**Hand-over note: six-wheeled field sensor rover**

I visited a regional schools science programme. Classes there map how warm different ground gets, and they want a radio-controlled, six-wheeled rover that carries the sensors over pavement and level short grass. They need 40 a year. Their own teaching workshop will build and repair them with plain machines and hand tools. It can't make pieces larger than 220 x 220 mm, apart from straight stock. This is a cheap product: cost matters more than finish.

**What it measures**
- Air temperature and humidity at 0.6 m or more above the ground, and again below 0.3 m.
- Surface temperature from a sensor that can be set to 100 mm or less above the ground, and from a second one that sees ground clear of tyres and body.
- A record with position every second. A stalled wheel must not interrupt it.

**What it carries**
- The schools' action camera in its waterproof housing: 69 mm wide, 0.13 kg, two 3 mm hinge fingers at 6.2 mm centres, M5 cross-bolt. It must tilt 45 degrees up and down.
- 0.5 kg of extra instruments.

**Driving**
- At least 0.25 m/s on level grass with the payload, for one hour on a charge. The schools have chargers for 7.4 V packs.
- It must turn on the spot, and its body must pass over 20 mm stones.
- It must stop within two seconds of losing the radio signal.

**Size and handling**
- At most 450 mm long, 320 mm wide and 800 mm high, for the store cupboard.
- At most 1.6 kg without the extra instruments, so that a child can carry it.
- With the rover held still, the support of the high sensor must take a 50 N sideways push from a hand 170 mm above the ground.

**Surroundings**
- Dry weather, full sun, damp grass. It will get knocked over.

The designer's answer:

**What the lessons ask of the structure**

Laden, the rover may weigh 1.6 + 0.5 kg. I aim for 1.4 + 0.5 = 1.9 kg, which is 18.6 N, or 3.1 N a wheel. Three cases size the structure: driving with the payload at one end, being picked up by the middle, and a hand on the sensor support. Cost and 40 a year rule out moulds, so the shaped pieces are filament-printed in PETG and the rest is sawn dowel and tube, circuit boards and hobby parts.

**Three short sections on two dowels**

A one-piece chassis for six wheels would be about 273 mm long, over the workshop's 220 mm. I split it into three sections 73 mm long and 196 mm wide over the motor holders. They share one basic shape, and a broken one can be replaced alone. Axles 100 mm apart leave 12 mm between the 88 mm tyres.

Two 6.35 mm maple dowels, 159 mm apart, run through all three sections. If someone lifts the rover by the middle, the front section with payload (about 0.9 kg) hangs 63.5 mm out: 9 N x 63.5 / 2 = 286 N·mm a rail, or 11 MPa on a section modulus of 25 mm³. At the screw seat, 72 mm out and notched to 21 mm³, it is 15 MPa; maple breaks near 100. Steel rod of that size would add about 125 g for strength that isn't needed. Nylon thumb screws from below stand in shallow seats in the rails and set the pitch.

A plain 4 mm deck would be strong enough but would sag and tilt the wheels. An arched rib 6 mm thick under it makes the middle about 18 times stiffer. Each section prints deck down, without support.

**Wheels, gearing and stones**

The cheap choice is the plastic TT gear motor, one to a wheel. Skid steering then needs no linkage. On short grass I take rolling drag as 0.2 of the weight: 18.6 x 0.2 x 0.044 / 6 = 0.027 N·m a wheel. The 120:1 version is good for 0.042 N·m continuously and 0.17 at stall. A 48:1 train would be faster but gives only 0.017 N·m continuously. If the front pair carries half the weight, it needs 0.041 N·m, too near the rating on a guessed drag; if grass proves worse, stronger motors are needed.

In a turn on the spot the four end wheels scrub sideways. With a grip of 0.45 on grass that is 4 x 3.1 x 0.45 x 0.1 = 0.56 N·m, or 0.032 N·m a wheel. With rolling drag it comes to about 0.06, a third of stall, for a few seconds.

The motors stand upright. Lying down they would clear the ground by about 32 mm, but their open solder tabs would sit at axle height in damp grass. Upright, the tabs are above the deck and the lowest lug is 44 - 17 = 27 mm up. A 65 mm wheel would bring that lug to 15.5 mm, so I use 88 mm buggy wheels. A printed hub joins the motor's two-flat shaft to the wheel's 12 mm hexagon. The wheel's 3 to 5 N acts about 20 mm outside the gearbox's plain bearings, so the outer one carries about twice that; their wear is to be tested.

**Getting air sensors to two heights**

The high sensor needs a light support. A 533 mm aluminium tube, 6.35 mm thick with a 0.9 mm wall, stands in a printed bracket on the rear deck, held at two levels over 43 mm. A sideways push at the top tips the laden rover at about 18.6 x 0.143 / 0.68 = 3.9 N. That puts 3.9 x 490 / 18.4 = 104 MPa in the tube, below the roughly 240 MPa at which 6061-T6 bends for good. A maple dowel of that size would be 10 g lighter and would stand the tipping too. If the rover is held, though, it breaks at about 5 N, and snapped maple leaves sharp splinters within a child's reach. The tube bends instead, at about 9 N. A new one is a saw cut, with the burrs filed off.

The bracket takes the 50 N push. The fin is weakest just above the flare at its foot, where a tie slot leaves about 31 x 14.5 mm: 50 x 53 / 1,086 = 2.4 MPa in bending. It prints on its side, so this stress runs along the layers. The foot's two M3 screws each see about 50 x 81 / 11 / 2 = 184 N. A push at the mast's top with the rover held loads them more, 9 x 582 / 11 / 2 = 238 N before the tube bends.

The head on the mast is a white ventilated cover over a small air board. A second air board sits on a boom clamped lower on the mast.

**Seeing bare ground**

The boom's infrared sensor sees a 35 degree cone, to half its peak response. At the top of the boom's travel it is 254 mm up, so its spot has a radius of 254 x tan 17.5° = 80 mm. It sits 106 mm behind the tyres, which leaves 26 mm. A reach of 80 mm would bring the spot level with the tyres. The boom has its own roofs over the boards and a black shade round the sensor.

The low sensor hangs on a short dowel through the same bracket. It can be clamped from its normal 87 mm down to about 57 mm.

**Camera and payload**

The camera stands on the left of the front deck on a three-prong mount with an M5 knob. The right half of that deck stays free for instruments, but for two motor wires at its outer edge.

**Two supplies**

A 7.4 V, 2.6 Ah pack drives the wheels through a 7.5 A fuse and a rocker switch. Six stalled motors take 6 x 6 V x 1 A / 7.4 V = 4.9 A. The drive board is to have an H-bridge and a current shunt for each motor and limit them to 6 V; its chips and firmware aren't in the model yet. It lies under the middle deck in a drained cover that ends level with the arch's crown.

One shared battery would be cheaper, but a stall could pull its voltage down and reset the logger. The logger therefore has its own 0.5 Ah cell: at 70 mA, about 7 hours. Its controller and satellite receiver stack on a carrier board over the cell's box.

**Wires**

Motor leads run over the deck and drop through the 27 mm gaps between sections to side-entry sockets on the drive board. Those of the front and middle motors pass through windows in the middle arch. Ties hold them up under the deck. Two of the three sensor leads climb the bracket's front edge. The boom's lead has a loop for its travel, and the mast's lead has a coupling, so the mast comes off once the two ties below it are cut.

**Assembly and repair**

Inserts, nuts and motors go into each section first, then the camera mount, drive board, logger box and bracket. The rails pass through the middle section and the end sections slide on. Plugs, drive cover, battery and wheels follow, then the logger boards, probe, mast, boom and head. The battery lifts off a hook-and-loop pad. To take a motor out, one removes its wheel, its two screws and the drive cover, cuts the tie round its leads and pulls its plug.

**Check against the brief**

- **Size:** met. 407 mm long with the camera level and about 428 with it tilted down, 287 wide, 686 high; 450, 320 and 800 are allowed.
- **Mass:** met by estimate, about 1.4 kg of 1.6. Wheels, motors, camera and battery make 0.7 kg of it. To be weighed.
- **Largest piece:** met, 196 mm of 220 apart from dowels and tube.
- **Air heights:** met by the boards, 0.68 m (at least 0.6), and 0.22 to 0.26 m (below 0.3) over the boom's travel. Their sensor chips have still to be chosen and drawn.
- **Surface sensors:** the low one is met, 87 mm or lower for 100. The other's spot is 26 mm or more behind the tyres, but what it picks up outside has to be worked out from its response curve.
- **Camera tilt:** met, 70 degrees down and 79 up, for 45 each way.
- **Extra instruments:** met by calculation for the rails. With 0.5 kg on the front deck they see 15 MPa of about 100 when the rover is lifted. The front motors' rating stays open.
- **Stones:** met, 27 mm at the motor lugs for 20.
- **Speed:** 0.37 m/s unloaded, about 0.31 on grass by calculation, for 0.25 asked. Grass drag and turning are to be tested with the 0.5 kg payload.
- **Running time:** met by calculation, 2.6 Ah / 1.4 A = 1.9 h for one. The schools must be asked whether their chargers fit its mini Tamiya plug.
- **50 N push:** the bracket sees 2.4 MPa, and PETG yields near 45. The pull on its screw inserts is to be tested, up to the 238 N at which the mast bends. If they give, the foot must be wider.
- **Radio loss and one record a second:** to be tested with the firmware.
- **Logging through a stall:** met, the logger has its own cell.
- **Falls:** to be tested. A hard one may bend the mast. If a plain topple does, its wall must be thicker.
- **Sun and damp grass:** not shown. The heat in the battery and PETG has to be worked out, and the unsealed motors need a wet-grass trial or a guard.
- **Cost:** not costed.

Weak spots remain. There is no suspension, so a wheel can lift on rough ground. The motors are unsealed and have no friction brake. The logger boards stand open, which suits dry weather only. With a high sun the boom shades part of its own spot, and a low sun from ahead puts the rover's shadow there. How far that falsifies the reading is open and must be measured.

design.py (build123d, millimetres) builds the pieces and their assembly, and ends with product, the parts list, where each made piece names the folder of its shop programs. Its other words: bodies: what moves as one, the first standing still; joins: how the copies of a body hold; joints: a tree, each at 0 in the pose drawn; after: joints that move first; holds_by: the pair that keeps a setting, or hand, or load; stops: copies that meet at the end of a range; rolls: how it runs on the floor; cables: drawn only; order: each copy with the way it comes from, and how far; show: about six seconds of the product at work; comes_out: pulls right out; along: threaded on before the wire is fixed; in_place: wound, tied or threaded where it sits; carries: the load of its use; yearly: how many are made in a year; spec: the ratings, loads, sizes and flows of such a product; drives: what moves each axis; tools: tool points with their payload. Part 1 of 3:

FILE: design.py
"""Six-wheeled field sensor rover. The front is -x, its left side -y."""
import functools
import math

from build123d import *


# Layout
PITCH = 100  # axle to axle
AXLES = FRONT, MIDDLE, REAR = (-PITCH, 0, PITCH)
SIDES = (-1, 1)  # left, right
TYRE_D, TYRE_W = 88, 35
AXLE_Z = TYRE_D / 2
WHEEL_Y = 126  # half the track

# Fits and small hardware
LEAD_IN = 0.5
BED_EDGE = 0.4  # chamfer on the edges that lie on the printer's bed
DOWEL_D, DOWEL_BORE = 6.35, 6.7  # quarter-inch hardwood dowel, and the mast's tube
M3_CLEAR, M4_CLEAR, M5_CLEAR = 3.4, 4.5, 5.4
M3_SINK = 6.72  # head of an ISO 10642 M3
INSERT_M3, INSERT_M3_L, INSERT_HOLE_L = 4, 5.7, 6.6  # heat-set inserts
INSERT_M4, INSERT_M4_L, RAIL_INSERT_L = 5, 4, 8  # the slim series, for a hole of d + 1; their knurl is left off
TAPPER_D, TAPPER_PILOT, TAPPER_CLEAR = 2.2, 1.8, 2.6  # screws for plastics
THUMB_D, THUMB_H, THUMB_SHORT, THUMB_LONG = 9.5, 4.5, 8, 16
TIE_W, TIE_T, TIE_SLOT = 2.5, 1, (2, 3.5)
TAPE = (17, 9, 1)  # double-sided foam pad
PCB, BOARD_R = 1.6, 1.5
WIRE_D, POWER_D, LEAD_D = 1.3, 2, 2.4  # motor wire, battery wire, four-core lead

# Chassis sections
DECK_L, DECK_W, DECK_T, DECK_Z = 73, 175, 4, 89
UNDER_Z = DECK_Z - DECK_T
RAIL_Y, RAIL_Z, RAIL_L, RAIL_BOSS = 79.5, 79, 280, 16
RAIL_X = FRONT - DECK_L / 2  # the rails end flush with the front
PINCH_X, PINCH_Z, PINCH_D = -28, 66, 9  # boss of each rail's thumb screw
RAIL_SEAT_D, RAIL_SEAT_DEPTH = 4.2, 0.7  # the screws' tips stand in flat, shallow seats in the rails, which set the pitch
RAIL_SEATS = [x + PINCH_X - RAIL_X for x in AXLES]
HOLDER_L, HOLDER_Y, HOLDER_Z, POCKET_L = 31, 98, 50, 25
RIB_T, RIB_CROWN, RIB_FOOT = 6, 71, 58
NUT_FLOOR, NUT_POCKET = 2, 5.7  # captive M3 lock nuts
MOUTH, BORE_ROOF = 2, 3.6  # between their mouths the rails' bores have a gabled roof that prints without support
LOOM_Y, LOOM_REACH = 25, 6  # ties round the middle section's front edge
REAR_LOOM_Y = 35  # and round the rear section's
WAY_W, WAY_H, WAY_Z = 9, 6, 78  # windows in the arches: they pass a motor's plug and keep the wires up under the deck
MOTOR_WAY_Y, FUSE_WAY_Y = 63, -33

# TT gear motor
TT_W, TT_T, TT_NOSE, TT_TAIL = 22.5, 18.8, 11.3, 26.3
TT_SHAFT, TT_FLAT, TT_OUT = 5.4, 3.7, 9
TT_HOLE_X, TT_HOLE_Y, TT_PEG, TT_LUG, TT_HOOK = 20.5, 8.75, 11, 14.3, 16
TT_CAN_D, TT_CAN_T, TT_CAN_END, TT_CAP_END, TT_END = 20.2, 15.1, 45, 50, 53
TT_TAB_X, TT_TAB_Y, TT_TAB_Z = 48, 4, 0.2
MOTOR_Y = DECK_W / 2
MOTOR_SCREW = 25

# Wheel of a one-tenth scale buggy: 12 mm hexagon
RIM_D, RIM_W, RIM_SEAT, RIM_BORE, RIM_LIP = 58, 33, 55, 52.6, 1.5
SPOKE_PAIRS, SPOKE_W, SPOKE_GAP, SPOKE_Z, SPOKE_T = 8, 2.8, 5.4, -7, 3
NAVE_D, NAVE_IN, NAVE_OUT, NAVE_WEB = 17, -10.5, -1, 2.5
HEX, HEX_L = 12, 5
TREAD_ROWS, TREAD_DEPTH, TREAD_HALF, BLOCK_L, BLOCK_SWEEP = 40, 2, 11, 4.2, 0.35
FOAM_R = 38.5
BLOCK_BANDS = ((5.2, 10.2), (11.6, 18))
BLOCK_MIDDLE = 4
HUB_D, HUB_L = 20, 7.8
HUB_GRIP = 0.04  # tight on the shaft and in the rim: no lash reaches the wheel's screw
HUB_Y = WHEEL_Y + NAVE_IN - HUB_L
WHEEL_SCREW = 14

# Camera on the three-prong action camera hinge
CAMERA_Y, HINGE_H = -50.5, 22
HINGE_Z = DECK_Z + HINGE_H
MOUNT_W, MOUNT_BASE, MOUNT_FLANK, MOUNT_SCREW_X, MOUNT_R = 17.5, 7.5, 23, 19, 8
PRONG_T, PRONG_PLAY, PRONG_Y, PRONG_R, PRONG_ROOT, PRONG_LEAD = 3, 0.2, 3.1, 7.5, 9, 0.4  # 3 mm fingers in 3.2 mm slots, as on all such hinges
KNOB_SEAT, KNOB_L, KNOB_D, KNOB_SCREW, M5_FLATS, M5_POCKET = 2, 30, 14, 22, 8, 2.2
CASE_W, CASE_H, CASE_FRONT, CASE_BACK, CASE_DOOR, CASE_LIFT, CASE_R, CASE_WALL = 69, 46, -14, 11, 4, 15, 6, 2.5
CASE_Z = CASE_LIFT + CASE_H / 2
LENS_Y, LENS_Z, LENS_D = -16.5, 43, 20
HOOD_W, HOOD_H, HOOD_L = 36, 34, 11
BUTTON_Y, BUTTON_Z, BUTTON_D = 17, 29, 9.5
LAMP_Y, LAMP_Z, LAMP_D = 26, 53, 2.5  # status lamp
BUTTON_STEM, DOOR_LIP = 3, 3
TILT = (-70.5, 79)  # until the lens hood or the door meets the mount

# Battery, radio and power
PACK_L, PACK_W, PACK_H, PACK_Y, PACK_PAD = 68, 37, 19, -7.5, (50, 16, 2)
COUPLER_X, COUPLER_Y = -2, -48  # a finger's width from the pack
COUPLER_W, COUPLER_H, COUPLER_L, COUPLER_NOSE = 10, 6, 12, 7
RADIO_X, RADIO_Y, RADIO_L, RADIO_W, RADIO_H = -2, 29, 37, 23, 14
FUSE_X, FUSE_Y, FUSE_L, FUSE_W, FUSE_H = 97, -25, 40, 12, 9
FUSE_HOLE = (129, -32, 6)
SWITCH_X, SWITCH_Y, SWITCH_CUT, SWITCH_PANEL = 85, -55, (19.4, 13), 1.6
SWITCH_DEPTH, SWITCH_TAB, SWITCH_TABS, SWITCH_TILT = 12.5, 7.5, (0, 7), 10
TAB_T, TAB_W = 0.8, 4.8
FLAG_T, FLAG_W, FLAG_H, FLAG_REACH = 4.4, 8, 9, 9  # insulated flag receptacles on the switch's tabs

# JST connectors: width, depth, height, mated height, pins, pitch, pin, hole
PH2 = (5.9, 4.5, 6, 8, 2, 2, 0.5, 0.75)
PH4 = (9.9, 4.5, 6, 8, 4, 2, 0.5, 0.75)
GH4 = (8.25, 4.25, 4.05, 7.3, 0, 1.25, 0, 0)
JST_OFFSET, JST_WALL, JST_FLOOR, PLUG_GRIP = -0.55, 0.6, 1.5, 0.04
SIDE_H, SIDE_L, SIDE_MOUTH = 4.8, 7.6, 6.25  # side-entry PH sockets: height, length, pins to mouth

# XT30 power connector: its mouth looks along y
XT_W, XT_H, XT_BACK, XT_MOUTH, XT_NOSE, XT_GRIP = 9.9, 5, 4.1, 13.1, 6, 7
XT_PINS, XT_PIN, XT_HOLE = ((-2.5, 0), (2.5, 0)), 1.6, 1.9  # plus, minus
XT_EARS, XT_EAR, XT_EAR_HOLE = ((-5.5, 10), (5.5, 10)), 0.8, 1

# Drive board under the middle deck, parts downward, in a cover that ends level with the arch's crown
DRIVE_L, DRIVE_W, DRIVE_X, DRIVE_BOSS_H, DRIVE_BOSS_D = 100, 28, 20, 4, 8
DRIVE_Z = UNDER_Z - DRIVE_BOSS_H
BOARD_HOLES = [(s * 24.5, s * 9.8) for s in SIDES]  # two screws hold the board, two more go through cover and board
COVER_HOLES = [(u, -v) for u, v in BOARD_HOLES]
DRIVE_HOLES = BOARD_HOLES + COVER_HOLES
MOTOR_ROWS = (-8.5, 0, 8.5)  # front, middle, rear
MOTOR_SOCKETS = [(s * (DRIVE_L / 2 - SIDE_MOUTH), v, s * 90) for v in MOTOR_ROWS for s in SIDES]  # place and turn
RADIO_SOCKET, POWER_SOCKET = (12, DRIVE_W / 2 - SIDE_MOUTH, 180), (-11, DRIVE_W / 2 - XT_MOUTH)
COVER_L, COVER_W, COVER_R, COVER_WALL, COVER_FLOOR, COVER_PLAY, COVER_POST_D, COVER_SCREW = 110, 33, 3, 1.8, 1.6, 0.2, 7, 14
WIRE_NOTCH, PLUG_NOTCH, DRAIN_D = (4, 4.8), (11, 3), 2.5  # notches: width, sill
CURB_T, CURB_H = 1.2, 3.6  # a curb on the deck pilots the cover and closes its notches above the wires

# Logger
BOX_X, BOX_Y, BOX_L, BOX_W, BOX_H, BOX_WALL, BOX_R = 96, 8, 64, 47, 17, 2, 2.5
BOX_POST_X, BOX_POST_D = 25.5, 8
LID_T, PLINTH_L, PLINTH_W, PLINTH_H, LID_WINDOW = 4, 62, 17, 6, (14, 9)
LID_Z = DECK_Z + BOX_H
CARRIER_L, CARRIER_W = 64, 25
CARRIER_Z = LID_Z + LID_T + PLINTH_H
CARRIER_HOLES = [(u, v) for u in (-28.5, 17.5) for v in (-5, 5)]
# The sensor leads keep clear of the USB plug's way: the boom's and the mast's leave sideways below it, the probe's rises beside it
SIDE_PORTS, PROBE_PORT = ((26, 7.5, 180), (27, 0, 90)), (26, -9, 180)  # place and turn
CELL_SOCKET, LOGGER_SWITCH = (-2, 0), (11, -10)  # the slide switch's knob stands out at the board's edge
CELL = (37, 30, 5)
FEATHER_L, FEATHER_W, FEATHER_U, FEATHER_ROW = 50.8, 22.9, -5.5, 10.16  # Adafruit Feather form
PIN_PITCH, PIN, PIN_L, PIN_HOLE, HEADER_W, HEADER_H, HEADER_BAR = 2.54, 0.64, 6, 1, 2.5, 8.5, 2.5
FIRST_PIN = -19.05
FEATHER_ROWS = ((16, FEATHER_ROW), (12, -FEATHER_ROW))
STOREY = PCB + HEADER_H + HEADER_BAR
PATCH, PATCH_H, PATCH_U = 15, 6, -13

# Mast bracket, mast and probe
MAST_X, MAST_Y, MAST_Z, MAST_L, MAST_WALL = 144, 46, 138, 533, 0.89
POST_X, POST_Z, POST_L = 156, 89, 116
FIN_Y, FIN_T, FOOT_W, FOOT_H, FLARE_H = 38, 14.5, 23, 8, 18
FIN_EDGE = ((72, DECK_Z + FOOT_H), (101, 145), (138, 181))  # arc of the front edge
FIN_BACK = ((131, 136), (115, 117), (119, DECK_Z + FOOT_H))
LUG_TOP, LUG_Z, LUG_X, THROAT_X, SEAT_TOP, SEAT_Z, SEAT_X = FIN_EDGE[2][1], 166, 162.5, 139, 152, FIN_BACK[0][1], 150
MAST_PINCH_Z, POST_PINCH_Z = 144.5, 173.5
FOOT_SCREW_X, FOOT_SCREW_Y, TENON_X, TENON_L, TENON_H = 28, 50, 14, 10, 3
FIN_TIES, FIN_TIE_REACH = (0.22, 0.42, 0.6, 0.76), 8  # along the front edge
MAST_TIES, POST_TIE_Z = (187, 264, 646), 128
JOINER_Z, JOINER = 282, (7, 4, 26)
PROBE_L, PROBE_W, PROBE_H, PROBE_FLOOR, PROBE_REACH, PROBE_SEAT = 31, 15, 14, 3, 16, 8
CAN_D, CAN_L, CAN_FLANGE, CAN_RIM, CAN_PINS = 8.2, 8.1, 9.1, 0.8, 5.08  # TO-39 thermopile
CAN_TAB_W, CAN_TAB_R, CAN_TAB_TURN, CAN_PLAY = 0.8, 5.7, 225, 0.4  # its index tab, between legs 1 and 4
CHIP, POTTING_CROWN = (3.2, 0.9, 1.6), 1  # the probe's capacitor, and the resin over it

# Boom
BOOM_Z, BOOM_L, BOOM_W, BOOM_T = 227, 118, 20, 3
CLAMP_D, CLAMP_H, CLAMP_PINCH = 17, 23, 15
LEAD_WAY = (4.5, 7, 14)  # width, depth at the mast and outside: room for the mast's lead when the boom is up
GUSSET_T, GUSSET_H, GUSSET_L, SPINE_H, SPINE_L = 5, 15, 48, 6, 92
AIR_U, IR_U, BOOM_TIES = 33, 106, (12, 54, 78)
SENSOR_L, SENSOR_W, SENSOR_HOLE_V, SENSOR_PORT_U, SENSOR_BOSS_D = 24, 20, 7.2, 7, 5.6
SHADE_L, SHADE_T, SHADE_SCREW = 22, 6, 16
ROOF_L, ROOF_W, ROOF_T, ROOF_H, ROOF_EAVE, ROOF_PILOT_L = 26, 22, 1.6, 7.6, (1.2, 2), 6  # over each board on the boom

# Mast head
HEAD_L, HEAD_W, HEAD_H, HEAD_FLOOR, HEAD_WALL = 64, 25, 12.6, 2.4, 1.8
HEAD_U, HEAD_V = 4.5, -25  # its middle from the mast
HEAD_Z = MAST_Z + MAST_L
NECK_D, NECK_H, NECK_FRONT = 13, 12, 8
HEAD_POST, HEAD_POST_D, HEAD_PEG = (9, 28.5), 6, 3
HEAD_SENSOR_V, HEAD_SENSOR_Z, HEAD_PILOT_L = -10, 6.4, 5.4  # the air board hangs from the roof
HEAD_WINDOWS = ((-14, 9, 7), (-1, 9, 7))  # place, length, height
HEAD_SLITS = ((11.2, 8.4, 2.5), (20.8, 8.4, 2.5))  # a post halves the slit's span
HEAD_VENT_D = 7

UP = (Align.CENTER, Align.CENTER, Align.MIN)
DOWN = (Align.CENTER, Align.CENTER, Align.MAX)
CUT = Mode.SUBTRACT
X, Y, Z = Vector(1, 0, 0), Vector(0, 1, 0), Vector(0, 0, 1)


def facing(origin, z, x=None):
    """The place at origin whose z points along z."""
    return Plane(origin, x_dir=x or (Y if abs(z.X) > 0.9 else X), z_dir=z).location


def bore(origin, out, d, depth, lead=LEAD_IN):
    """A hole with a lead-in, into the face at origin that looks along out."""
    with Locations(facing(origin, out)):
        Cylinder(d / 2, depth, align=DOWN, mode=CUT)
        if lead:
            Cone(d / 2, d / 2 + lead, lead, align=DOWN, mode=CUT)


def pinch(origin, out, depth, insert_l=INSERT_M4_L):
    """Seat of a thumb screw's insert, and the way on to the dowel or tube."""
    bore(origin, out, INSERT_M4, insert_l + 0.4, 0.3)
    bore(origin, out, M4_CLEAR, depth, 0)


def sunk(x, y):
    """Hole for a countersunk M3 from under the deck."""
    bore((x, y, UNDER_Z), -Z, M3_CLEAR, DECK_T, (M3_SINK - M3_CLEAR) / 2)


def loom_slots(y):
    """Slots for the ties that hold the motor wires under a deck's front edge."""
    with Locations(*[(LOOM_REACH - DECK_L / 2 + TIE_SLOT[0] / 2, s * y, DECK_Z) for s in SIDES]):
        Box(*TIE_SLOT, DECK_T, align=DOWN, mode=CUT)


def wire_way(y):
    """Window in a section's arch."""
    with BuildSketch(Plane.YZ) as window:
        with Locations((y, WAY_Z)):
            RectangleRounded(WAY_W, WAY_H, 1.5)
    return window.sketch


def can_seat(play=CAN_PLAY):
    """Outline of a TO-39 flange with its index tab, and play all round."""
    with BuildSketch() as seat:
        Circle((CAN_FLANGE + play) / 2)
        Rectangle(CAN_TAB_R + play, CAN_TAB_W + 2 * play, CAN_TAB_TURN, align=(Align.MIN, Align.CENTER))
    return seat.sketch


def pins(kind, at=(0, 0, 0)):
    """Places of a JST socket's pins; at: its place, and its turn if it has one."""
    (count, pitch), turn = kind[4:6], math.radians(at[2] if len(at) > 2 else 0)
    steps = [(k - (count - 1) / 2) * pitch for k in range(count)]
    return [(at[0] + step * math.cos(turn), at[1] + step * math.sin(turn)) for step in steps]


def power_pins(places):
    """Places of the XT30's pins or ears on the drive board."""
    return [(POWER_SOCKET[0] + u, POWER_SOCKET[1] + v) for u, v in places]


def row(count, u=0.0, v=0.0):
    """Places of a Feather's row of pins, from the front."""
    return [(u + FIRST_PIN + k * PIN_PITCH, v) for k in range(count)]


def fin_place(t, off=0.0, y=FIN_Y + FIN_T / 2):
    """A place on the bracket's front edge: z along the edge, x away from it."""
    edge = Edge.make_three_point_arc(*[(x, y, z) for x, z in FIN_EDGE])
    along = edge.tangent_at(t)
    out = along.cross(Y)
    return Plane(edge.position_at(t) + out * off, x_dir=out, z_dir=along)


# Printed chassis

@functools.cache
def section():
    """Deck, arch, rail bosses and motor holders: what the three sections share."""
    with BuildPart() as part:
        with Locations((0, 0, DECK_Z)):
            Box(DECK_L, DECK_W, DECK_T, align=DOWN)
        chamfer(part.edges().group_by(Axis.Z)[-1].filter_by(Axis.Y), BED_EDGE)
        with BuildSketch(Plane.YZ):
            with Locations(*[(s * RAIL_Y, RAIL_Z) for s in SIDES]):
                Circle(RAIL_BOSS / 2)
        extrude(amount=DECK_L / 2, both=True)
        with BuildSketch(Plane.YZ):
            with BuildLine():
                ThreePointArc((-RAIL_Y, RIB_FOOT), (0, RIB_CROWN), (RAIL_Y, RIB_FOOT))
                Polyline((RAIL_Y, RIB_FOOT), (RAIL_Y, UNDER_Z), (-RAIL_Y, UNDER_Z), (-RAIL_Y, RIB_FOOT))
            make_face()
        extrude(amount=RIB_T / 2, both=True)
        for s in SIDES:
            with Locations((0, s * (RAIL_Y + HOLDER_Y) / 2, HOLDER_Z)):
                Box(HOLDER_L, HOLDER_Y - RAIL_Y, DECK_Z - HOLDER_Z, align=UP)
            with BuildSketch(Plane.XY.offset(HOLDER_Z)):  # pocket for the TT motor, flared at its mouth
                half = [(POCKET_L / 2, MOTOR_Y), (POCKET_L / 2, HOLDER_Y - LEAD_IN), (POCKET_L / 2 + LEAD_IN, HOLDER_Y)]
                Polygon(*[(s * x, s * y) for x, y in half + [(-x, y) for x, y in half[::-1]]], align=None)
            extrude(amount=DECK_Z - HOLDER_Z, mode=CUT)
            bore((0, s * MOTOR_Y, AXLE_Z + TT_PEG), Y * s, 4.5, 3)  # the gearbox's peg
            for x in (-TT_HOLE_Y, TT_HOLE_Y):
                bore((x, s * MOTOR_Y, AXLE_Z + TT_HOLE_X), Y * s, M3_CLEAR, NUT_FLOOR, 0.3)
                with BuildSketch(Plane(facing((x, s * (MOTOR_Y - NUT_FLOOR), AXLE_Z + TT_HOLE_X), Y * -s))):
                    RegularPolygon(NUT_POCKET / 2, 6, major_radius=False)
                extrude(amount=MOTOR_Y - NUT_FLOOR - RAIL_Y, mode=CUT)
            with Locations((PINCH_X, s * RAIL_Y, PINCH_Z)):
                Cylinder(PINCH_D / 2, RAIL_Z - PINCH_Z, align=UP)
            pinch((PINCH_X, s * RAIL_Y, PINCH_Z), -Z, RAIL_Z - PINCH_Z, RAIL_INSERT_L)
            for end in (-1, 1):
                bore((end * DECK_L / 2, s * RAIL_Y, RAIL_Z), X * end, DOWEL_BORE, DECK_L / 2)
        with BuildSketch(Plane.YZ):
            flank = DOWEL_BORE / 2 / math.sqrt(2)
            with Locations(*[(s * RAIL_Y, RAIL_Z) for s in SIDES]):
                Polygon((flank, -flank), (-flank, -flank), (BORE_ROOF - 2 * flank, -BORE_ROOF), (2 * flank - BORE_ROOF, -BORE_ROOF), align=None)
        extrude(amount=DECK_L / 2 - MOUTH, both=True, mode=CUT)
    return part.part


def make_front_section():
    with BuildPart() as part:
        add(section())
        for x in (-MOUNT_SCREW_X, MOUNT_SCREW_X):
            sunk(x, CAMERA_Y)
    return part.part


def make_middle_section():
    inset = COVER_WALL + COVER_PLAY
    with BuildPart() as part:
        add(section())
        with BuildSketch(Plane.XY.offset(UNDER_Z)):  # curb of the drive cover
            with Locations((DRIVE_X, 0)):
                RectangleRounded(COVER_W - 2 * inset, COVER_L - 2 * inset, COVER_R - COVER_WALL)
                Rectangle(COVER_W - 2 * (inset + CURB_T), COVER_L - 2 * (inset + CURB_T), mode=CUT)
        extrude(amount=-CURB_H)
        for u, v in DRIVE_HOLES:  # bosses of the drive board
            with Locations((DRIVE_X + v, u, DRIVE_Z)):
                Cylinder(DRIVE_BOSS_D / 2, DRIVE_BOSS_H, align=UP)
            bore((DRIVE_X + v, u, DRIVE_Z), -Z, INSERT_M3, INSERT_HOLE_L, 0.3)
        for s in SIDES:
            extrude(wire_way(s * MOTOR_WAY_Y), amount=RIB_T / 2, both=True, mode=CUT)
        loom_slots(LOOM_Y)
    return part.part


def make_drive_cover():
    """Keeps grass and splashes off the drive board."""
    height = UNDER_Z - COVER_PLAY - RIB_CROWN
    with BuildPart() as part:
        with BuildSketch():
            RectangleRounded(COVER_W, COVER_L, COVER_R)
        extrude(amount=height)
        chamfer(part.edges().group_by(Axis.Z)[0], BED_EDGE)
        with BuildSketch(Plane.XY.offset(COVER_FLOOR)):
            RectangleRounded(COVER_W - 2 * COVER_WALL, COVER_L - 2 * COVER_WALL, COVER_R - COVER_WALL)
        extrude(amount=height, mode=CUT)
        chamfer(part.faces().sort_by(Axis.Z)[-1].inner_wires()[0].edges(), LEAD_IN)
        for u, v in COVER_HOLES:
            with Locations((v, u, COVER_FLOOR)):
                Cylinder(COVER_POST_D / 2, DRIVE_Z - PCB - RIB_CROWN - COVER_FLOOR, align=UP)
            bore((v, u, 0), -Z, M3_CLEAR, height, (M3_SINK - M3_CLEAR) / 2)
        with Locations(*[(v, s * COVER_L / 2, WIRE_NOTCH[1]) for v in MOTOR_ROWS for s in SIDES]):
            Box(WIRE_NOTCH[0], 2 * COVER_WALL, height, align=UP, mode=CUT)
        with Locations(*[(COVER_W / 2, at[0], PLUG_NOTCH[1]) for at in (RADIO_SOCKET, POWER_SOCKET)]):
            Box(2 * COVER_WALL, PLUG_NOTCH[0], height, align=UP, mode=CUT)
        for s in SIDES:
            bore((COVER_W / 2 - 2 * DRAIN_D, s * (COVER_L / 2 - 2 * DRAIN_D), 0), -Z, DRAIN_D, COVER_FLOOR, 0)
    return part.part


def make_rear_section():
    with BuildPart() as part:
        add(section())
        for end in (-1, 1):
            sunk(BOX_X - REAR + end * BOX_POST_X, BOX_Y)
            sunk(end * FOOT_SCREW_X, FOOT_SCREW_Y)
        with Locations((TENON_X, FIN_Y + FIN_T / 2, DECK_Z)):  # mortise for the mast bracket
            Box(TENON_L + 0.4, FIN_T + 0.4, DECK_T, align=DOWN, mode=CUT)
        with Locations((SWITCH_X - REAR, SWITCH_Y, DECK_Z)):  # cut-out of a 21 x 15 rocker switch
            Box(*SWITCH_CUT, DECK_T, align=DOWN, mode=CUT)
            with Locations((0, 0, -SWITCH_PANEL)):
                Box(SWITCH_CUT[0] + 3, SWITCH_CUT[1] + 3, DECK_T - SWITCH_PANEL, align=DOWN, mode=CUT)
        bore((FUSE_HOLE[0] - REAR, FUSE_HOLE[1], DECK_Z), Z, FUSE_HOLE[2], DECK_T)
        extrude(wire_way(FUSE_WAY_Y), amount=RIB_T / 2, both=True, mode=CUT)
        loom_slots(REAR_LOOM_Y)
    return part.part


def dowel(length):
    with BuildPart() as part:
        Cylinder(DOWEL_D / 2, length, align=UP)
    return part.part


def make_rail():
    with BuildPart() as part:
        Cylinder(DOWEL_D / 2, RAIL_L, align=UP)
        for z in RAIL_SEATS:
            bore((DOWEL_D / 2, 0, z), X, RAIL_SEAT_D, RAIL_SEAT_DEPTH, 0)
    return part.part


def make_mast():
    """A 6061-T6 tube: it bends where a dowel would splinter."""
    with BuildPart() as part:
        add(dowel(MAST_L))
        Cylinder(DOWEL_D / 2 - MAST_WALL, MAST_L, align=UP, mode=CUT)
    return part.part


def make_post():
    return dowel(POST_L)


def make_hub():
    """Joins the TT motor's two-flat shaft to the wheel's 12 mm hexagon."""
    with BuildPart() as part:
        Cylinder(HUB_D / 2, HUB_L, align=UP)
        chamfer(part.edges().filter_by(GeomType.CIRCLE), LEAD_IN)
        with BuildSketch(Plane.XY.offset(HUB_L)):
            RegularPolygon((HEX + HUB_GRIP) / 2, 6, major_radius=False)
        extrude(amount=HEX_L)
        chamfer(part.edges().group_by(Axis.Z)[-1], LEAD_IN)
        with BuildSketch():
            Circle((TT_SHAFT - HUB_GRIP) / 2)
            Rectangle(TT_FLAT - HUB_GRIP, HUB_D, mode=Mode.INTERSECT)
        extrude(amount=MOTOR_Y + TT_T + TT_OUT - HUB_Y, mode=CUT)
        chamfer(part.faces().sort_by(Axis.Z)[0].inner_wires()[0].edges(), BED_EDGE)
        bore((0, 0, HUB_L + HEX_L), Z, TAPPER_CLEAR, HUB_L, 0.3)
    return part.part


def make_camera_mount():
    with BuildPart() as part:
        with BuildSketch(Plane.XZ):
            with BuildLine():
                Polyline((0, 0), (DECK_L / 2, 0), (DECK_L / 2, MOUNT_BASE - 1.5), (DECK_L / 2 - 1.5, MOUNT_BASE), (MOUNT_FLANK, MOUNT_BASE))
                shoulder = (MOUNT_R * math.cos(math.radians(20)), HINGE_H + MOUNT_R * math.sin(math.radians(20)))
                RadiusArc((MOUNT_FLANK, MOUNT_BASE), shoulder, 30)
                RadiusArc(shoulder, (0, HINGE_H + MOUNT_R), -MOUNT_R)
                Line((0, HINGE_H + MOUNT_R), (0, 0))
            make_face()
            mirror(about=Plane.YZ)
        extrude(amount=MOUNT_W / 2, both=True)
        with Locations(facing((0, MOUNT_W / 2, HINGE_H), Y)):  # seat of the knob
            Cone(MOUNT_R - 0.3, MOUNT_R - 0.3 - KNOB_SEAT, KNOB_SEAT, align=UP)
        with Locations(*[(0, s * PRONG_Y, PRONG_ROOT) for s in SIDES]):
            Box(DECK_L, PRONG_T + PRONG_PLAY, HINGE_H, align=UP, mode=CUT)
        crowns = part.edges().filter_by(GeomType.CIRCLE).filter_by_position(Axis.Y, -2 * PRONG_Y, 2 * PRONG_Y)
        chamfer(crowns.filter_by(lambda edge: abs(edge.radius - MOUNT_R) < 0.01), PRONG_LEAD)  # lead-in of the slots
        bore((0, MOUNT_W / 2 + KNOB_SEAT, HINGE_H), Y, M5_CLEAR, MOUNT_W + KNOB_SEAT, 0.3)
        with BuildSketch(Plane(facing((0, -MOUNT_W / 2, HINGE_H), -Y))):
            RegularPolygon(M5_FLATS / 2 + 0.1, 6, major_radius=False)  # keeps the nut from turning
        extrude(amount=-M5_POCKET, mode=CUT)
        for x in (-MOUNT_SCREW_X, MOUNT_SCREW_X):
            bore((x, 0, 0), -Z, INSERT_M3, INSERT_HOLE_L, 0.3)
    return part.part


def make_logger_box():
    with BuildPart() as part:
        with BuildSketch():
            RectangleRounded(BOX_L, BOX_W, BOX_R)
        extrude(amount=BOX_H)
        chamfer(part.edges().group_by(Axis.Z)[0], BED_EDGE)
        with BuildSketch(Plane.XY.offset(BOX_WALL)):
            RectangleRounded(BOX_L - 2 * BOX_WALL, BOX_W - 2 * BOX_WALL, 1)
            with Locations(*[(end * (BOX_POST_X + BOX_POST_D / 2), 0) for end in (-1, 1)]):
                SlotOverall(2 * BOX_POST_D, BOX_POST_D, mode=CUT)
        extrude(amount=BOX_H, mode=CUT)
        for end in (-1, 1):
            bore((end * BOX_POST_X, 0, 0), -Z, M3_CLEAR, BOX_H, 0.3)
    return part.part


def make_logger_lid():
    top = LID_T + PLINTH_H
    with BuildPart() as part:
        with BuildSketch():
            RectangleRounded(BOX_L, BOX_W, BOX_R)
        extrude(amount=LID_T)
        chamfer(part.edges().group_by(Axis.Z)[0], BED_EDGE)
        fillet(part.edges().group_by(Axis.Z)[-1], 1)
        with BuildSketch(Plane.XY.offset(LID_T)):
            RectangleRounded(PLINTH_L, PLINTH_W, 1)
        extrude(amount=PLINTH_H)
        with BuildSketch():  # the cell's plug hangs through here
            with Locations(CELL_SOCKET):
                RectangleRounded(*LID_WINDOW, 1.5)
        extrude(amount=top, mode=CUT)
        for end in (-1, 1):
            bore((end * BOX_POST_X, 0, 0), -Z, INSERT_M3, INSERT_HOLE_L, 0.3)
        for u, v in CARRIER_HOLES:
            bore((u, v, top), Z, TAPPER_PILOT, PLINTH_H, 0.3)
    return part.part


def make_mast_bracket():
    foot_top = DECK_Z + FOOT_H
    side = Plane.XZ.offset(-FIN_Y)
    with BuildPart() as part:
        with BuildSketch(side) as fin:
            with BuildLine():
                ThreePointArc(*FIN_EDGE)
                Polyline(FIN_EDGE[2], (LUG_X, LUG_TOP), (LUG_X, LUG_Z), (THROAT_X, LUG_Z), (THROAT_X, SEAT_TOP), (SEAT_X, SEAT_TOP), (SEAT_X, SEAT_Z), FIN_BACK[0])
                ThreePointArc(*FIN_BACK)
                Line(FIN_BACK[2], FIN_EDGE[0])
            make_face()
            fillet([v for v in fin.vertices() if v.X > THROAT_X - 0.1], 1.5)
        extrude(amount=-FIN_T)
        with BuildSketch(side) as foot:
            with Locations((REAR, DECK_Z + FOOT_H / 2)):
                Rectangle(DECK_L, FOOT_H)
            fillet(foot.vertices().group_by(Axis.Y)[-1], 2)
        extrude(amount=-FOOT_W)
        with BuildSketch(Plane.YZ.offset(FIN_EDGE[0][0] + 11)):  # the fin flares into the foot
            Polygon((FIN_Y + FIN_T, foot_top), (FIN_Y + FOOT_W, foot_top), (FIN_Y + FIN_T, foot_top + FLARE_H), align=None)
        extrude(amount=FIN_BACK[1][0] - FIN_EDGE[0][0] - 13)
        with BuildSketch(side) as tenon:
            with Locations((REAR + TENON_X, DECK_Z - TENON_H / 2)):
                Rectangle(TENON_L, TENON_H)
            chamfer(tenon.vertices().group_by(Axis.Y)[0], LEAD_IN)
        extrude(amount=-FIN_T)
        bore((MAST_X, MAST_Y, LUG_TOP), Z, DOWEL_BORE, LUG_TOP - MAST_Z)
        bore((MAST_X, MAST_Y, SEAT_TOP), Z, DOWEL_BORE, 1)
        bore((POST_X, MAST_Y, LUG_Z), -Z, DOWEL_BORE, LUG_TOP - LUG_Z)
        pinch((MAST_X, FIN_Y, MAST_PINCH_Z), -Y, MAST_Y - FIN_Y)
        pinch((POST_X, FIN_Y, POST_PINCH_Z), -Y, MAST_Y - FIN_Y)
        for end in (-1, 1):
            bore((REAR + end * FOOT_SCREW_X, FOOT_SCREW_Y, DECK_Z), -Z, INSERT_M3, INSERT_HOLE_L, 0.3)
        with Locations(*[fin_place(t, -FIN_TIE_REACH - TIE_SLOT[0] / 2) for t in FIN_TIES]):
            Box(TIE_SLOT[0], FIN_T, TIE_SLOT[1], mode=CUT)
    return part.part


def make_boom():
    """The mast's axis is z; the top face lies on z = 0."""
    seat = can_seat()
    with BuildPart() as part:
        with BuildSketch() as plate:
            r = CLAMP_D / 2
            Polygon((0, -r), (2 * r, -BOOM_W / 2), (BOOM_L, -BOOM_W / 2), (BOOM_L, BOOM_W / 2), (2 * r, BOOM_W / 2), (0, r), align=None)
            fillet(plate.vertices().group_by(Axis.X)[-1], 2)
        extrude(amount=-BOOM_T)
        with BuildSketch():
            RectangleRounded(CLAMP_D, CLAMP_D, 4)
        extrude(amount=-CLAMP_H)
        chamfer(part.edges().group_by(Axis.Z)[0], 1)
        with BuildSketch(Plane.XZ):
            Polygon((r, -BOOM_T), (r, -GUSSET_H), (r + 7, -GUSSET_H), (GUSSET_L, -SPINE_H), (SPINE_L - 4, -SPINE_H), (SPINE_L, -BOOM_T), align=None)
        extrude(amount=GUSSET_T / 2, both=True)
        with Locations((BOOM_TIES[0], 0, -SPINE_H)):  # the first tie passes through the gusset
            Box(TIE_SLOT[1], GUSSET_T, TIE_SLOT[0], align=DOWN, mode=CUT)
        for u in (AIR_U, IR_U):
            for s in SIDES:
                bore((u, s * SENSOR_HOLE_V, -BOOM_T), -Z, TAPPER_CLEAR, BOOM_T, 0.3)
        bore((IR_U, 0, 0), Z, CAN_D + CAN_PLAY, BOOM_T)
        extrude(Pos(IR_U, 0, 0) * seat, amount=-CAN_RIM - 0.2, mode=CUT)
        bore((0, 0, 0), Z, DOWEL_BORE, CLAMP_H)
        bore((0, 0, -CLAMP_H), -Z, DOWEL_BORE, 1)
        pinch((-r, 0, -CLAMP_PINCH), -X, r)
        with BuildSketch(Plane.YZ):
            Polygon((0, 0), (0, -LEAD_WAY[1]), (DOWEL_BORE / 2 + 1.4, -LEAD_WAY[1]), (r, -LEAD_WAY[2]), (r, 0), align=None)
        extrude(amount=LEAD_WAY[0] / 2, both=True, mode=CUT)
    return part.part


def make_sensor_shade():
    """Keeps the sun off the thermopile's can."""
    with BuildPart() as part:
        with BuildSketch():
            RectangleRounded(SHADE_L, SENSOR_W, 2)
        extrude(amount=-SHADE_T)
        chamfer(part.edges().group_by(Axis.Z)[0], 1)
        bore((0, 0, 0), Z, CAN_D + CAN_PLAY, SHADE_T)
        for s in SIDES:
            bore((0, s * SENSOR_HOLE_V, 0), Z, TAPPER_CLEAR, SHADE_T, 0.3)
    return part.part


def make_sensor_roof():
    """Keeps sun and rain off a board on the boom, and lets the air through on all sides. Its legs stand on z = 0 and take the board's screws from below."""
    under = ROOF_H - ROOF_T
    with BuildPart() as part:
        with BuildSketch(Plane.XY.offset(ROOF_H)):
            RectangleRounded(ROOF_L, ROOF_W, 2)
        extrude(amount=-ROOF_T - ROOF_EAVE[1])
        chamfer(part.edges().group_by(Axis.Z)[-1], 1)
        with Locations((0, 0, under)):
            Box(ROOF_L, ROOF_W - 2 * ROOF_EAVE[0], ROOF_EAVE[1], align=DOWN, mode=CUT)
        for s in SIDES:
            with Locations((0, s * SENSOR_HOLE_V, 0)):
                Cylinder(SENSOR_BOSS_D / 2, under, align=UP)
            bore((0, s * SENSOR_HOLE_V, 0), -Z, TAPPER_PILOT, ROOF_PILOT_L, 0.3)
    return part.part


def make_probe_holder():
    """The post's foot stands on the origin."""
    top, seat = PROBE_H - PROBE_FLOOR, can_seat()
    with BuildPart() as part:
        with BuildSketch(Plane.XY.offset(-PROBE_FLOOR)):
            with Locations((0, PROBE_REACH / 2)):
                RectangleRounded(PROBE_W, PROBE_L, 4)
        extrude(amount=PROBE_H)
        chamfer(part.edges().group_by(Axis.Z)[0] + part.edges().group_by(Axis.Z)[-1], LEAD_IN)
        bore((0, 0, top), Z, DOWEL_D + 0.2, top)
        extrude(Pos(0, PROBE_REACH, top) * seat, amount=PROBE_SEAT - PROBE_H, mode=CUT)
        bore((0, PROBE_REACH, top), Z, CAN_FLANGE + CAN_PLAY, LEAD_IN)
        bore((0, PROBE_REACH, -PROBE_FLOOR), -Z, CAN_D + 0.2, PROBE_H)
    return part.part


HEAD_SCREWS = [(HEAD_U + s * HEAD_POST[0], HEAD_V + s * HEAD_POST[1]) for s in SIDES]
HEAD_PEGS = [(HEAD_U - s * HEAD_POST[0], HEAD_V + s * HEAD_POST[1]) for s in SIDES]


def make_head_base():
    """The mast's tip bears on the origin."""
    with BuildPart() as part:
        with BuildSketch():
            with Locations((HEAD_U, HEAD_V)):
                RectangleRounded(HEAD_W, HEAD_L, 2)
        extrude(amount=HEAD_FLOOR)
        with BuildSketch():
            with Locations(((NECK_D / 2 - NECK_FRONT) / 2, 0)):
                RectangleRounded(NECK_FRONT + NECK_D / 2, NECK_D, 2.5)
        extrude(amount=-NECK_H)
        bore((0, 0, -NECK_H), -Z, DOWEL_BORE, NECK_H)
        pinch((-NECK_FRONT, 0, -NECK_H / 2), -X, NECK_FRONT)
        for u, v in HEAD_SCREWS:
            bore((u, v, 0), -Z, TAPPER_CLEAR, HEAD_FLOOR, 0)
        for u, v in HEAD_PEGS:
            bore((u, v, HEAD_FLOOR), Z, HEAD_PEG + 0.4, HEAD_FLOOR - 1, 0.3)
    return part.part


def make_head_cover():
    """Sun shield of the air sensor; its rim lies on z = 0."""
    room = HEAD_H - HEAD_WALL
    with BuildPart() as part:
        with BuildSketch():
            with Locations((HEAD_U, HEAD_V)):
                RectangleRounded(HEAD_W, HEAD_L, 2)
        extrude(amount=HEAD_H)
        chamfer(part.edges().group_by(Axis.Z)[-1], BED_EDGE)
        with BuildSketch():
            with Locations((HEAD_U, HEAD_V)):
                Rectangle(HEAD_W - 2 * HEAD_WALL, HEAD_L - 2 * HEAD_WALL)
            with Locations(*HEAD_SCREWS, *HEAD_PEGS):
                RectangleRounded(HEAD_POST_D, HEAD_POST_D, 1, mode=CUT)
        extrude(amount=room, mode=CUT)
        for u, v in HEAD_SCREWS:
            bore((u, v, 0), -Z, TAPPER_PILOT, 8.5, 0.3)
        with Locations(*HEAD_PEGS):
            Cylinder(HEAD_PEG / 2, HEAD_FLOOR - 1.4, align=DOWN)
        with BuildSketch(Plane.YZ.offset(HEAD_U)):  # air passes from front to back
            for v, length, height in HEAD_WINDOWS + HEAD_SLITS:
                with Locations((HEAD_V + v, room / 2)):
                    RectangleRounded(length, height, height / 6)
        extrude(amount=HEAD_W, both=True, mode=CUT)
        bore((HEAD_U, HEAD_V - HEAD_L / 2, room / 2), -Y, HEAD_VENT_D, HEAD_WALL, 0)
        with BuildSketch(Plane.XZ.offset(-HEAD_V - HEAD_L / 2)):  # notch for the lead
            with Locations((HEAD_U, 0)):
                SlotOverall(14, 5, rotation=90)
        extrude(amount=HEAD_WALL, mode=CUT)
        for s in SIDES:
            boss = (HEAD_U + s * SENSOR_HOLE_V, HEAD_V + HEAD_SENSOR_V, HEAD_SENSOR_Z)
            with Locations(boss):
                Cylinder(SENSOR_BOSS_D / 2, room - HEAD_SENSOR_Z, align=UP)
            bore(boss, -Z, TAPPER_PILOT, HEAD_PILOT_L, 0.3)
    return part.part


# Circuit boards, bare

def board(length, width, holes):
    """holes: (diameter, places)."""
    with BuildPart() as part:
        with BuildSketch():
            RectangleRounded(length, width, BOARD_R)
            for d, places in holes:
                with Locations(*places):
                    Circle(d / 2, mode=CUT)
        extrude(amount=PCB)
    return part.part


SENSOR_HOLES = [(0, s * SENSOR_HOLE_V) for s in SIDES]
CAN_LEGS = [(u * CAN_PINS / 2, v * CAN_PINS / 2) for u, v in ((1, 0), (0, 1), (-1, 0), (0, -1))]


def make_drive_board():
    small = [p for at in MOTOR_SOCKETS for p in pins(PH2, at)] + pins(PH4, RADIO_SOCKET)
    return board(DRIVE_L, DRIVE_W, [(3.2, DRIVE_HOLES), (PH2[7], small), (XT_HOLE, power_pins(XT_PINS)), (XT_EAR_HOLE, power_pins(XT_EARS))])


def make_carrier_board():
    rows = [p for count, v in FEATHER_ROWS for p in row(count, FEATHER_U, v)]
    return board(CARRIER_L, CARRIER_W, [(2.4, CARRIER_HOLES), (PIN_HOLE, rows), (PH2[7], pins(PH2, CELL_SOCKET))])


def make_air_board():
    return board(SENSOR_L, SENSOR_W, [(2.4, SENSOR_HOLES)])


def make_infrared_board():
    return board(SENSOR_L, SENSOR_W, [(2.4, SENSOR_HOLES), (0.7, CAN_LEGS)])


# Bought: gear motor. Its mounting side lies on z = 0, the shaft is z, the can lies at -x

def make_gearbox():
    with BuildPart() as part:
        with Locations(((TT_NOSE - TT_TAIL) / 2, 0, 0)):
            Box(TT_NOSE + TT_TAIL, TT_W, TT_T, align=UP)
        fillet(part.edges().filter_by(Axis.Z).group_by(Axis.X)[-1], 5)
        fillet(part.edges().filter_by(Axis.Z).group_by(Axis.X)[0], 1.5)
        chamfer(part.faces().sort_by(Axis.Z)[-1].edges() + part.faces().sort_by(Axis.Z)[0].edges(), 0.5)
        with Locations((TT_LUG - 3, 0, TT_T / 2)):
            Box(6, 5.4, 3)
        with Locations((TT_LUG, 0, TT_T / 2)):
            Cylinder(2.7, 3)
            Cylinder(1.5, 4, mode=CUT)
        with Locations((0, 0, TT_T)):
            Cylinder(4.5, 0.8)
        with Locations((-TT_PEG, 0, 0)):
            Cylinder(2, 2, align=DOWN)
        with Locations(*[(-TT_HOOK, s * (TT_W / 2 - 0.1), TT_T / 2) for s in SIDES]):
            Box(2, 1.8, 3)
        with Locations(*[(-TT_HOLE_X, s * TT_HOLE_Y, 0) for s in SIDES]):
            Cylinder(1.5, 3 * TT_T, mode=CUT)
        Cylinder(TT_SHAFT / 2 + 0.1, 3 * TT_T, mode=CUT)
    return part.part


def can_section(x):
    with BuildSketch(Plane.YZ.offset(-x)) as sketch:
        with Locations((0, TT_T / 2)):
            Circle(TT_CAN_D / 2)
            Rectangle(TT_CAN_D + 1, TT_CAN_T, mode=Mode.INTERSECT)
    return sketch.sketch


def make_motor_can():
    with BuildPart() as part:
        extrude(can_section(TT_TAIL), amount=TT_TAIL - TT_CAN_END)
    return part.part


def make_motor_cap():
    with BuildPart() as part:
        extrude(can_section(TT_CAN_END), amount=TT_CAN_END - TT_CAP_END)
        with Locations(facing((-TT_CAP_END, 0, TT_T / 2), -X)):
            Cylinder(5, 2, align=UP)  # rear bearing
        with Locations(*[(-TT_TAB_X, s * TT_TAB_Y, TT_TAB_Z) for s in SIDES]):
            Box(0.4, 2.2, 2, align=UP)  # solder tabs
    return part.part


def make_motor_strap():
    with BuildPart() as part:
        with Locations(((2 - TT_HOOK - TT_END) / 2, 0, TT_T / 2)):
            Box(TT_END - TT_HOOK + 2, TT_W + 1.8, 5.4)
        with Locations((31 - TT_END, 0, TT_T / 2)):
            Box(60, TT_W + 0.2, 6, mode=CUT)
        with Locations((-TT_HOOK, 0, TT_T / 2)):
            Box(2.4, TT_W + 4, 3.4, mode=CUT)
    return part.part


def make_motor_shaft():
    with BuildPart() as part:
        with BuildSketch():
            Circle(TT_SHAFT / 2)
            Rectangle(TT_FLAT, TT_SHAFT + 1, mode=Mode.INTERSECT)
        extrude(amount=TT_T + TT_OUT)
        with Locations((0, 0, TT_T / 2)):
            Cylinder(TT_SHAFT / 2, TT_T - 1)
        bore((0, 0, TT_T + TT_OUT), Z, TAPPER_PILOT, 7, 0)
    return part.part


# Bought: wheel. Its axis is z, pointing outward, from the middle of the tread

def make_rim():
    edge, lip, seat, inside = RIM_W / 2, RIM_D / 2, RIM_SEAT / 2, RIM_BORE / 2
    with BuildPart() as part:
        with BuildSketch(Plane.XZ):
            half = [(inside, edge - 3), (inside + 0.3, edge), (lip, edge), (lip, edge - RIM_LIP), (seat, edge - RIM_LIP)]
            Polygon(*half, *[(r, -z) for r, z in half[::-1]], align=None)
        revolve(axis=Axis.Z)
        with BuildSketch(Plane.XY.offset(SPOKE_Z)):
            with PolarLocations((NAVE_D / 2 + inside - 1) / 2, SPOKE_PAIRS):
                with Locations((0, -SPOKE_GAP / 2), (0, SPOKE_GAP / 2)):
                    Rectangle(inside - NAVE_D / 2 + 2.2, SPOKE_W)
        extrude(amount=SPOKE_T)
        with Locations((0, 0, NAVE_IN)):
            Cylinder(NAVE_D / 2, NAVE_OUT - NAVE_IN, align=UP)
        chamfer(part.edges().filter_by(GeomType.CIRCLE).filter_by_position(Axis.Z, NAVE_OUT - 0.1, NAVE_OUT + 0.1), 1.5)
        with BuildSketch(Plane.XY.offset(NAVE_IN)):
            RegularPolygon(HEX / 2, 6, major_radius=False)
        extrude(amount=HEX_L, mode=CUT)
        bore((0, 0, NAVE_OUT), Z, 8, NAVE_OUT - NAVE_IN - HEX_L - NAVE_WEB, 0)
        bore((0, 0, NAVE_OUT), Z, 4.2, NAVE_OUT - NAVE_IN, 0)
    return part.part


def tyre_section(crown, half, shoulder):
    """Half a cut through the tyre: from the bead up the side wall, over the shoulder and round the crown."""
    foot, bead = RIM_SEAT / 2, RIM_W / 2 - RIM_LIP
    top = (math.sqrt(crown ** 2 - TREAD_HALF ** 2), TREAD_HALF)
    wall = [(foot, bead), (RIM_D / 2, bead), (RIM_D / 2, half - 1.5), (foot + 3, half - 0.6), *shoulder, top]
    with BuildSketch(Plane.XZ) as sketch:
        with BuildLine():
            Polyline(*wall[::-1], *[(r, -z) for r, z in wall])
            ThreePointArc(top, (crown, 0), (top[0], -top[1]))
        make_face()
    return sketch.sketch


def make_tyre_foam():
    with BuildPart() as part:
        Cylinder(FOAM_R, 2 * TREAD_HALF)
        Cylinder(RIM_SEAT / 2, 2 * TREAD_HALF, mode=CUT)
    return part.part


def make_tyre():
    crown, half = TYRE_D / 2, TYRE_W / 2
    carcass = tyre_section(crown - TREAD_DEPTH, half - 0.6, [(crown - 9, half - 0.6), (crown - 5.5, half - 2.7)])
    tread = tyre_section(crown, half, [(crown - 6.5, half), (crown - 3.3, half - 2.3)])
    with BuildPart() as blocks:  # one chevron of five blocks
        with BuildSketch(Plane.YZ.offset(crown - 7.5)):
            lean = lambda z, t: (t - BLOCK_SWEEP * abs(z) + BLOCK_SWEEP * BLOCK_MIDDLE / 2, z)
            across = (-BLOCK_MIDDLE, 0, BLOCK_MIDDLE)
            Polygon(*[lean(z, BLOCK_L / 2) for z in across], *[lean(z, -BLOCK_L / 2) for z in across[::-1]], align=None)
            for low, high in BLOCK_BANDS:
                for a, b in ((low, high), (-high, -low)):
                    Polygon(lean(a, BLOCK_L / 2), lean(b, BLOCK_L / 2), lean(b, -BLOCK_L / 2), lean(a, -BLOCK_L / 2), align=None)
        extrude(amount=10)
        add(Rot(0, 0, 180) * revolve(tread, Axis.Z, mode=Mode.PRIVATE), mode=Mode.INTERSECT)
        Cylinder(FOAM_R + 0.5, 2 * TREAD_HALF + 2, mode=CUT)
    foam = make_tyre_foam()
    with BuildPart() as part:
        revolve(carcass, Axis.Z)
        add(foam, mode=CUT)
        with PolarLocations(0, TREAD_ROWS):
            add(blocks.part)
    return part.part


# Bought: camera in its housing. The hinge's axis is y, the lens looks along -x

def case_section(x, inset=0.0):
    with BuildSketch(Plane.YZ.offset(x)) as sketch:
        with Locations((0, CASE_Z)):
            RectangleRounded(CASE_W - 2 * inset, CASE_H - 2 * inset, CASE_R - inset)
    return sketch.sketch


def barb(place, width, depth, mode=Mode.ADD):
    with Locations(place):
        Box(width, depth, CASE_WALL, align=DOWN, mode=mode)
    with Locations(place * Pos(0, 0, -CASE_WALL)):
        Box(width + 1.2, depth + 1.2, 1, align=UP, mode=mode)


def door_lip():
    with BuildPart() as part:
        extrude(case_section(CASE_BACK - DOOR_LIP, CASE_WALL / 2), amount=DOOR_LIP)
        extrude(case_section(CASE_BACK - DOOR_LIP, CASE_WALL / 2 - 0.5), amount=1)
        extrude(case_section(CASE_BACK - DOOR_LIP, CASE_WALL), amount=DOOR_LIP, mode=CUT)
    return part.part


def make_camera_housing():
    lip = door_lip()
    with BuildPart() as part:
        extrude(case_section(CASE_FRONT), amount=CASE_BACK - CASE_FRONT)
        fillet(part.edges().group_by(Axis.X)[0], 1.5)
        for s in SIDES:
            with BuildSketch(Plane.XZ.offset(s * PRONG_Y)):
                Circle(PRONG_R)
                with Locations((0, CASE_LIFT / 2)):
                    Rectangle(2 * PRONG_R, CASE_LIFT)
                Circle(M5_CLEAR / 2, mode=CUT)
            extrude(amount=PRONG_T / 2, both=True)
        for place in BUTTONS:  # collars of the power and shutter buttons
            with Locations(place):
                Cylinder(BUTTON_D / 2 + 2.5, 2, align=UP)
                Cylinder(BUTTON_D / 2, 2, align=UP, mode=CUT)
        extrude(case_section(CASE_FRONT + CASE_WALL, CASE_WALL), amount=CASE_W, mode=CUT)
        add(lip, mode=CUT)
        for place, width, depth in (HOOD_BARB, LATCH_BARB, *[(place, BUTTON_STEM, BUTTON_STEM) for place in BUTTONS]):
            barb(place, width, depth, CUT)
    return part.part


def make_camera_door():
    lip = door_lip()
    with BuildPart() as part:
        extrude(case_section(CASE_BACK), amount=CASE_DOOR)
        fillet(part.edges().group_by(Axis.X)[-1], 1.5)
        add(lip)
    return part.part


def make_camera():
    front = CASE_FRONT + CASE_WALL
    with BuildPart() as part:
        extrude(case_section(front, CASE_WALL + 0.05), amount=CASE_BACK - front)
        with Locations(facing((front, LENS_Y, LENS_Z), -X)):
            Cylinder(LENS_D / 2, 7, align=UP)
            with Locations((0, 0, 1.5)):
                Sphere(8, arc_size1=30, align=None)
        bore((front, LAMP_Y, LAMP_Z), -X, LAMP_D, 0.5, 0)
    return part.part


def make_lens_hood():
    window = make_lens_window()
    with BuildPart() as part:
        with BuildSketch(Plane(facing((CASE_FRONT, LENS_Y, LENS_Z), -X))):
            RectangleRounded(HOOD_W, HOOD_H, 5)
        extrude(amount=HOOD_L)
        fillet(part.edges().group_by(Axis.X)[0], 1.5)
        with BuildSketch(Plane(facing((CASE_FRONT - HOOD_L, LENS_Y, LENS_Z), -X))):
            RectangleRounded(HOOD_W - 9, HOOD_H - 9, 2.5)
        extrude(amount=-3, mode=CUT)
        add(window, mode=CUT)
        barb(*HOOD_BARB)
        bore((CASE_FRONT + CASE_WALL, LENS_Y, LENS_Z), X, LENS_D + 1, HOOD_L + CASE_WALL, 0)
    return part.part

def make_lens_window():
    with BuildPart() as part:
        with BuildSketch(Plane(facing((CASE_FRONT - HOOD_L + 3, LENS_Y, LENS_Z), -X))):
            RectangleRounded(HOOD_W - 7, HOOD_H - 7, 3)
        extrude(amount=1.5)
    return part.part


def make_housing_latch():
    with BuildPart() as part:
        with BuildSketch(Plane(facing((3, CASE_W / 2, CASE_Z), Y))):
            RectangleRounded(22, 33, 3)
        extrude(amount=6)
        chamfer(part.edges().group_by(Axis.Y)[-1], 2)
        barb(*LATCH_BARB)
    return part.part


def make_housing_button():
    with BuildPart() as part:
        Cylinder(BUTTON_D / 2 - 0.03, 4, align=UP)
        fillet(part.edges().group_by(Axis.Z)[-1], 1)
        barb(Location(), BUTTON_STEM, BUTTON_STEM)
    return part.part


BUTTONS = [facing((CASE_FRONT, BUTTON_Y, BUTTON_Z), -X), facing((0, BUTTON_Y, CASE_LIFT + CASE_H), Z)]
HOOD_BARB = (facing((CASE_FRONT, LENS_Y, LENS_Z), -X), LENS_D + 4, LENS_D + 4)
LATCH_BARB = (facing((-2, CASE_W / 2, CASE_Z), Y), 6, 20)


def make_camera_knob():
    with BuildPart() as part:
        with BuildSketch(Plane.XZ):
            Polygon((0, -KNOB_SCREW), (2.1, -KNOB_SCREW), (2.5, 0.4 - KNOB_SCREW), (2.5, 0), (5, 0), (5, KNOB_L / 2), (KNOB_D / 2, KNOB_L - 7),
                    (KNOB_D / 2, KNOB_L - 1), (KNOB_D / 2 - 1, KNOB_L), (0, KNOB_L), align=None)
        revolve(axis=Axis.Z)
        with BuildSketch(Plane.XY.offset(KNOB_L / 2)):  # three flutes for the fingers
            with PolarLocations(KNOB_D / 2 + 3, 3, 30):
                Circle(4.9)
        extrude(amount=KNOB_L / 2, mode=CUT)
    return part.part


# Bought: electrics

def make_battery():
    with BuildPart() as part:
        with BuildSketch(Plane.YZ):
            with Locations((0, PACK_H / 2)):
                SlotOverall(PACK_W, PACK_H)
        extrude(amount=PACK_L / 2, both=True)
        fillet(part.edges().group_by(Axis.X)[0] + part.edges().group_by(Axis.X)[-1], 2)
        with Locations((0, 0, PACK_H + 24)):  # the sleeve dips between the two cells
            Cylinder(25, PACK_L + 2, rotation=(0, 90, 0), mode=CUT)
    return part.part


def pad(size):
    with BuildPart() as part:
        Box(*size, align=UP)
    return part.part


def make_battery_pad():
    return pad(PACK_PAD)


def make_foam_tape():
    return pad(TAPE)


def make_battery_plug():
    with BuildPart() as part:
        with Locations((-COUPLER_L / 2, 0, 0)):
            Box(COUPLER_L, COUPLER_W, COUPLER_H, align=UP)
        chamfer(part.edges().filter_by(Axis.X), 0.8)
        with Locations(facing((0, 0, COUPLER_H / 2), X)):
            keyed(COUPLER_W - 2 + PLUG_GRIP, COUPLER_H - 2, COUPLER_NOSE)
    return part.part


def make_battery_socket():
    with BuildPart() as part:
        with Locations(((COUPLER_L + COUPLER_NOSE) / 2, 0, 0)):
            Box(COUPLER_L + COUPLER_NOSE, COUPLER_W, COUPLER_H, align=UP)
        chamfer(part.edges().filter_by(Axis.X), 0.8)
        with Locations(facing((0, 0, COUPLER_H / 2), X)):
            keyed(COUPLER_W - 2, COUPLER_H - 2, COUPLER_NOSE, CUT)
    return part.part


def keyed(width, depth, height, mode=Mode.ADD):
    """A plug's nose, or its pocket, with a key along one side."""
    with Locations((0, -0.25, 0)):
        Box(width, depth - 0.5, height, align=UP, mode=mode)
    Box(width / 3, depth, height, align=UP, mode=mode)


def jst_socket(kind):
    width, depth, height, _, count, _, pin, _ = kind
    with BuildPart() as part:
        with Locations((0, JST_OFFSET if count else 0, 0)):
            Box(width, depth, height, align=UP)
            with Locations((0, 0, JST_FLOOR)):
                keyed(width - 2 * JST_WALL, depth - 2 * JST_WALL, height, CUT)
        if count:
            with Locations(*pins(kind)):
                Box(pin, pin, 3.2, align=DOWN)
    return part.part


def jst_plug(kind):
    width, depth, height, mated, count = kind[:5]
    with BuildPart() as part:
        with Locations((0, JST_OFFSET if count else 0, JST_FLOOR)):
            keyed(width - 2 * JST_WALL + PLUG_GRIP, depth - 2 * JST_WALL, mated - JST_FLOOR)
            with Locations((0, 0, mated - JST_FLOOR)):
                Box(width, depth - 0.4, 1.2, align=DOWN)
    return part.part


def side_socket(kind):
    """A PH socket that lies on its side and takes the upright one's plug: z points out of its mouth, the pins along -y."""
    width, depth, height, pin = *kind[:3], kind[6]
    with BuildPart() as part:
        with Locations((0, JST_OFFSET, height)):
            Box(width, SIDE_H, SIDE_L, align=DOWN)
        with Locations((0, JST_OFFSET, JST_FLOOR)):
            keyed(width - 2 * JST_WALL, depth - 2 * JST_WALL, height, CUT)
        with Locations(*[facing((u, JST_OFFSET - SIDE_H / 2, height - SIDE_MOUTH), -Y) for u, _ in pins(kind)]):
            Box(pin, pin, 3.2, align=UP)
    return part.part


def make_ph2_socket():
    return jst_socket(PH2)


def make_motor_socket():
    return side_socket(PH2)


def make_ph2_plug():
    return jst_plug(PH2)


def make_ph4_socket():
    return side_socket(PH4)


def make_ph4_plug():
    return jst_plug(PH4)


XT_FACE = facing((0, XT_MOUTH, XT_H / 2), -Y)


def make_power_socket():
    """It lies on z = 0."""
    with BuildPart() as part:
        with Locations(XT_FACE):
            Box(XT_W, XT_H, XT_MOUTH - XT_BACK, align=UP)
            keyed(XT_W - 1.2, XT_H - 1.2, XT_NOSE, CUT)
        for u, v in XT_PINS:
            with Locations((u, v + XT_BACK / 2, XT_H / 2)):
                Box(2, XT_BACK + 2, 2)
                with Locations((0, -XT_BACK / 2, 0)):
                    Cylinder(XT_PIN / 2, XT_H, align=DOWN)
        with Locations(*XT_EARS):
            Box(1.4, 2, 2, align=UP)
            Cylinder(XT_EAR / 2, 2.5, align=DOWN)
    return part.part


def make_power_plug():
    with BuildPart() as part:
        with Locations(XT_FACE):
            Box(XT_W, XT_H, XT_GRIP, align=DOWN)
        chamfer(part.edges().filter_by(Axis.Y), 0.6)
        with Locations(XT_FACE):
            keyed(XT_W - 1.2 + PLUG_GRIP, XT_H - 1.2, XT_NOSE)
    return part.part


def make_port_socket():
    return jst_socket(GH4)


def make_sensor_socket():
    return jst_socket(GH4)


def make_sensor_plug():
    return jst_plug(GH4)
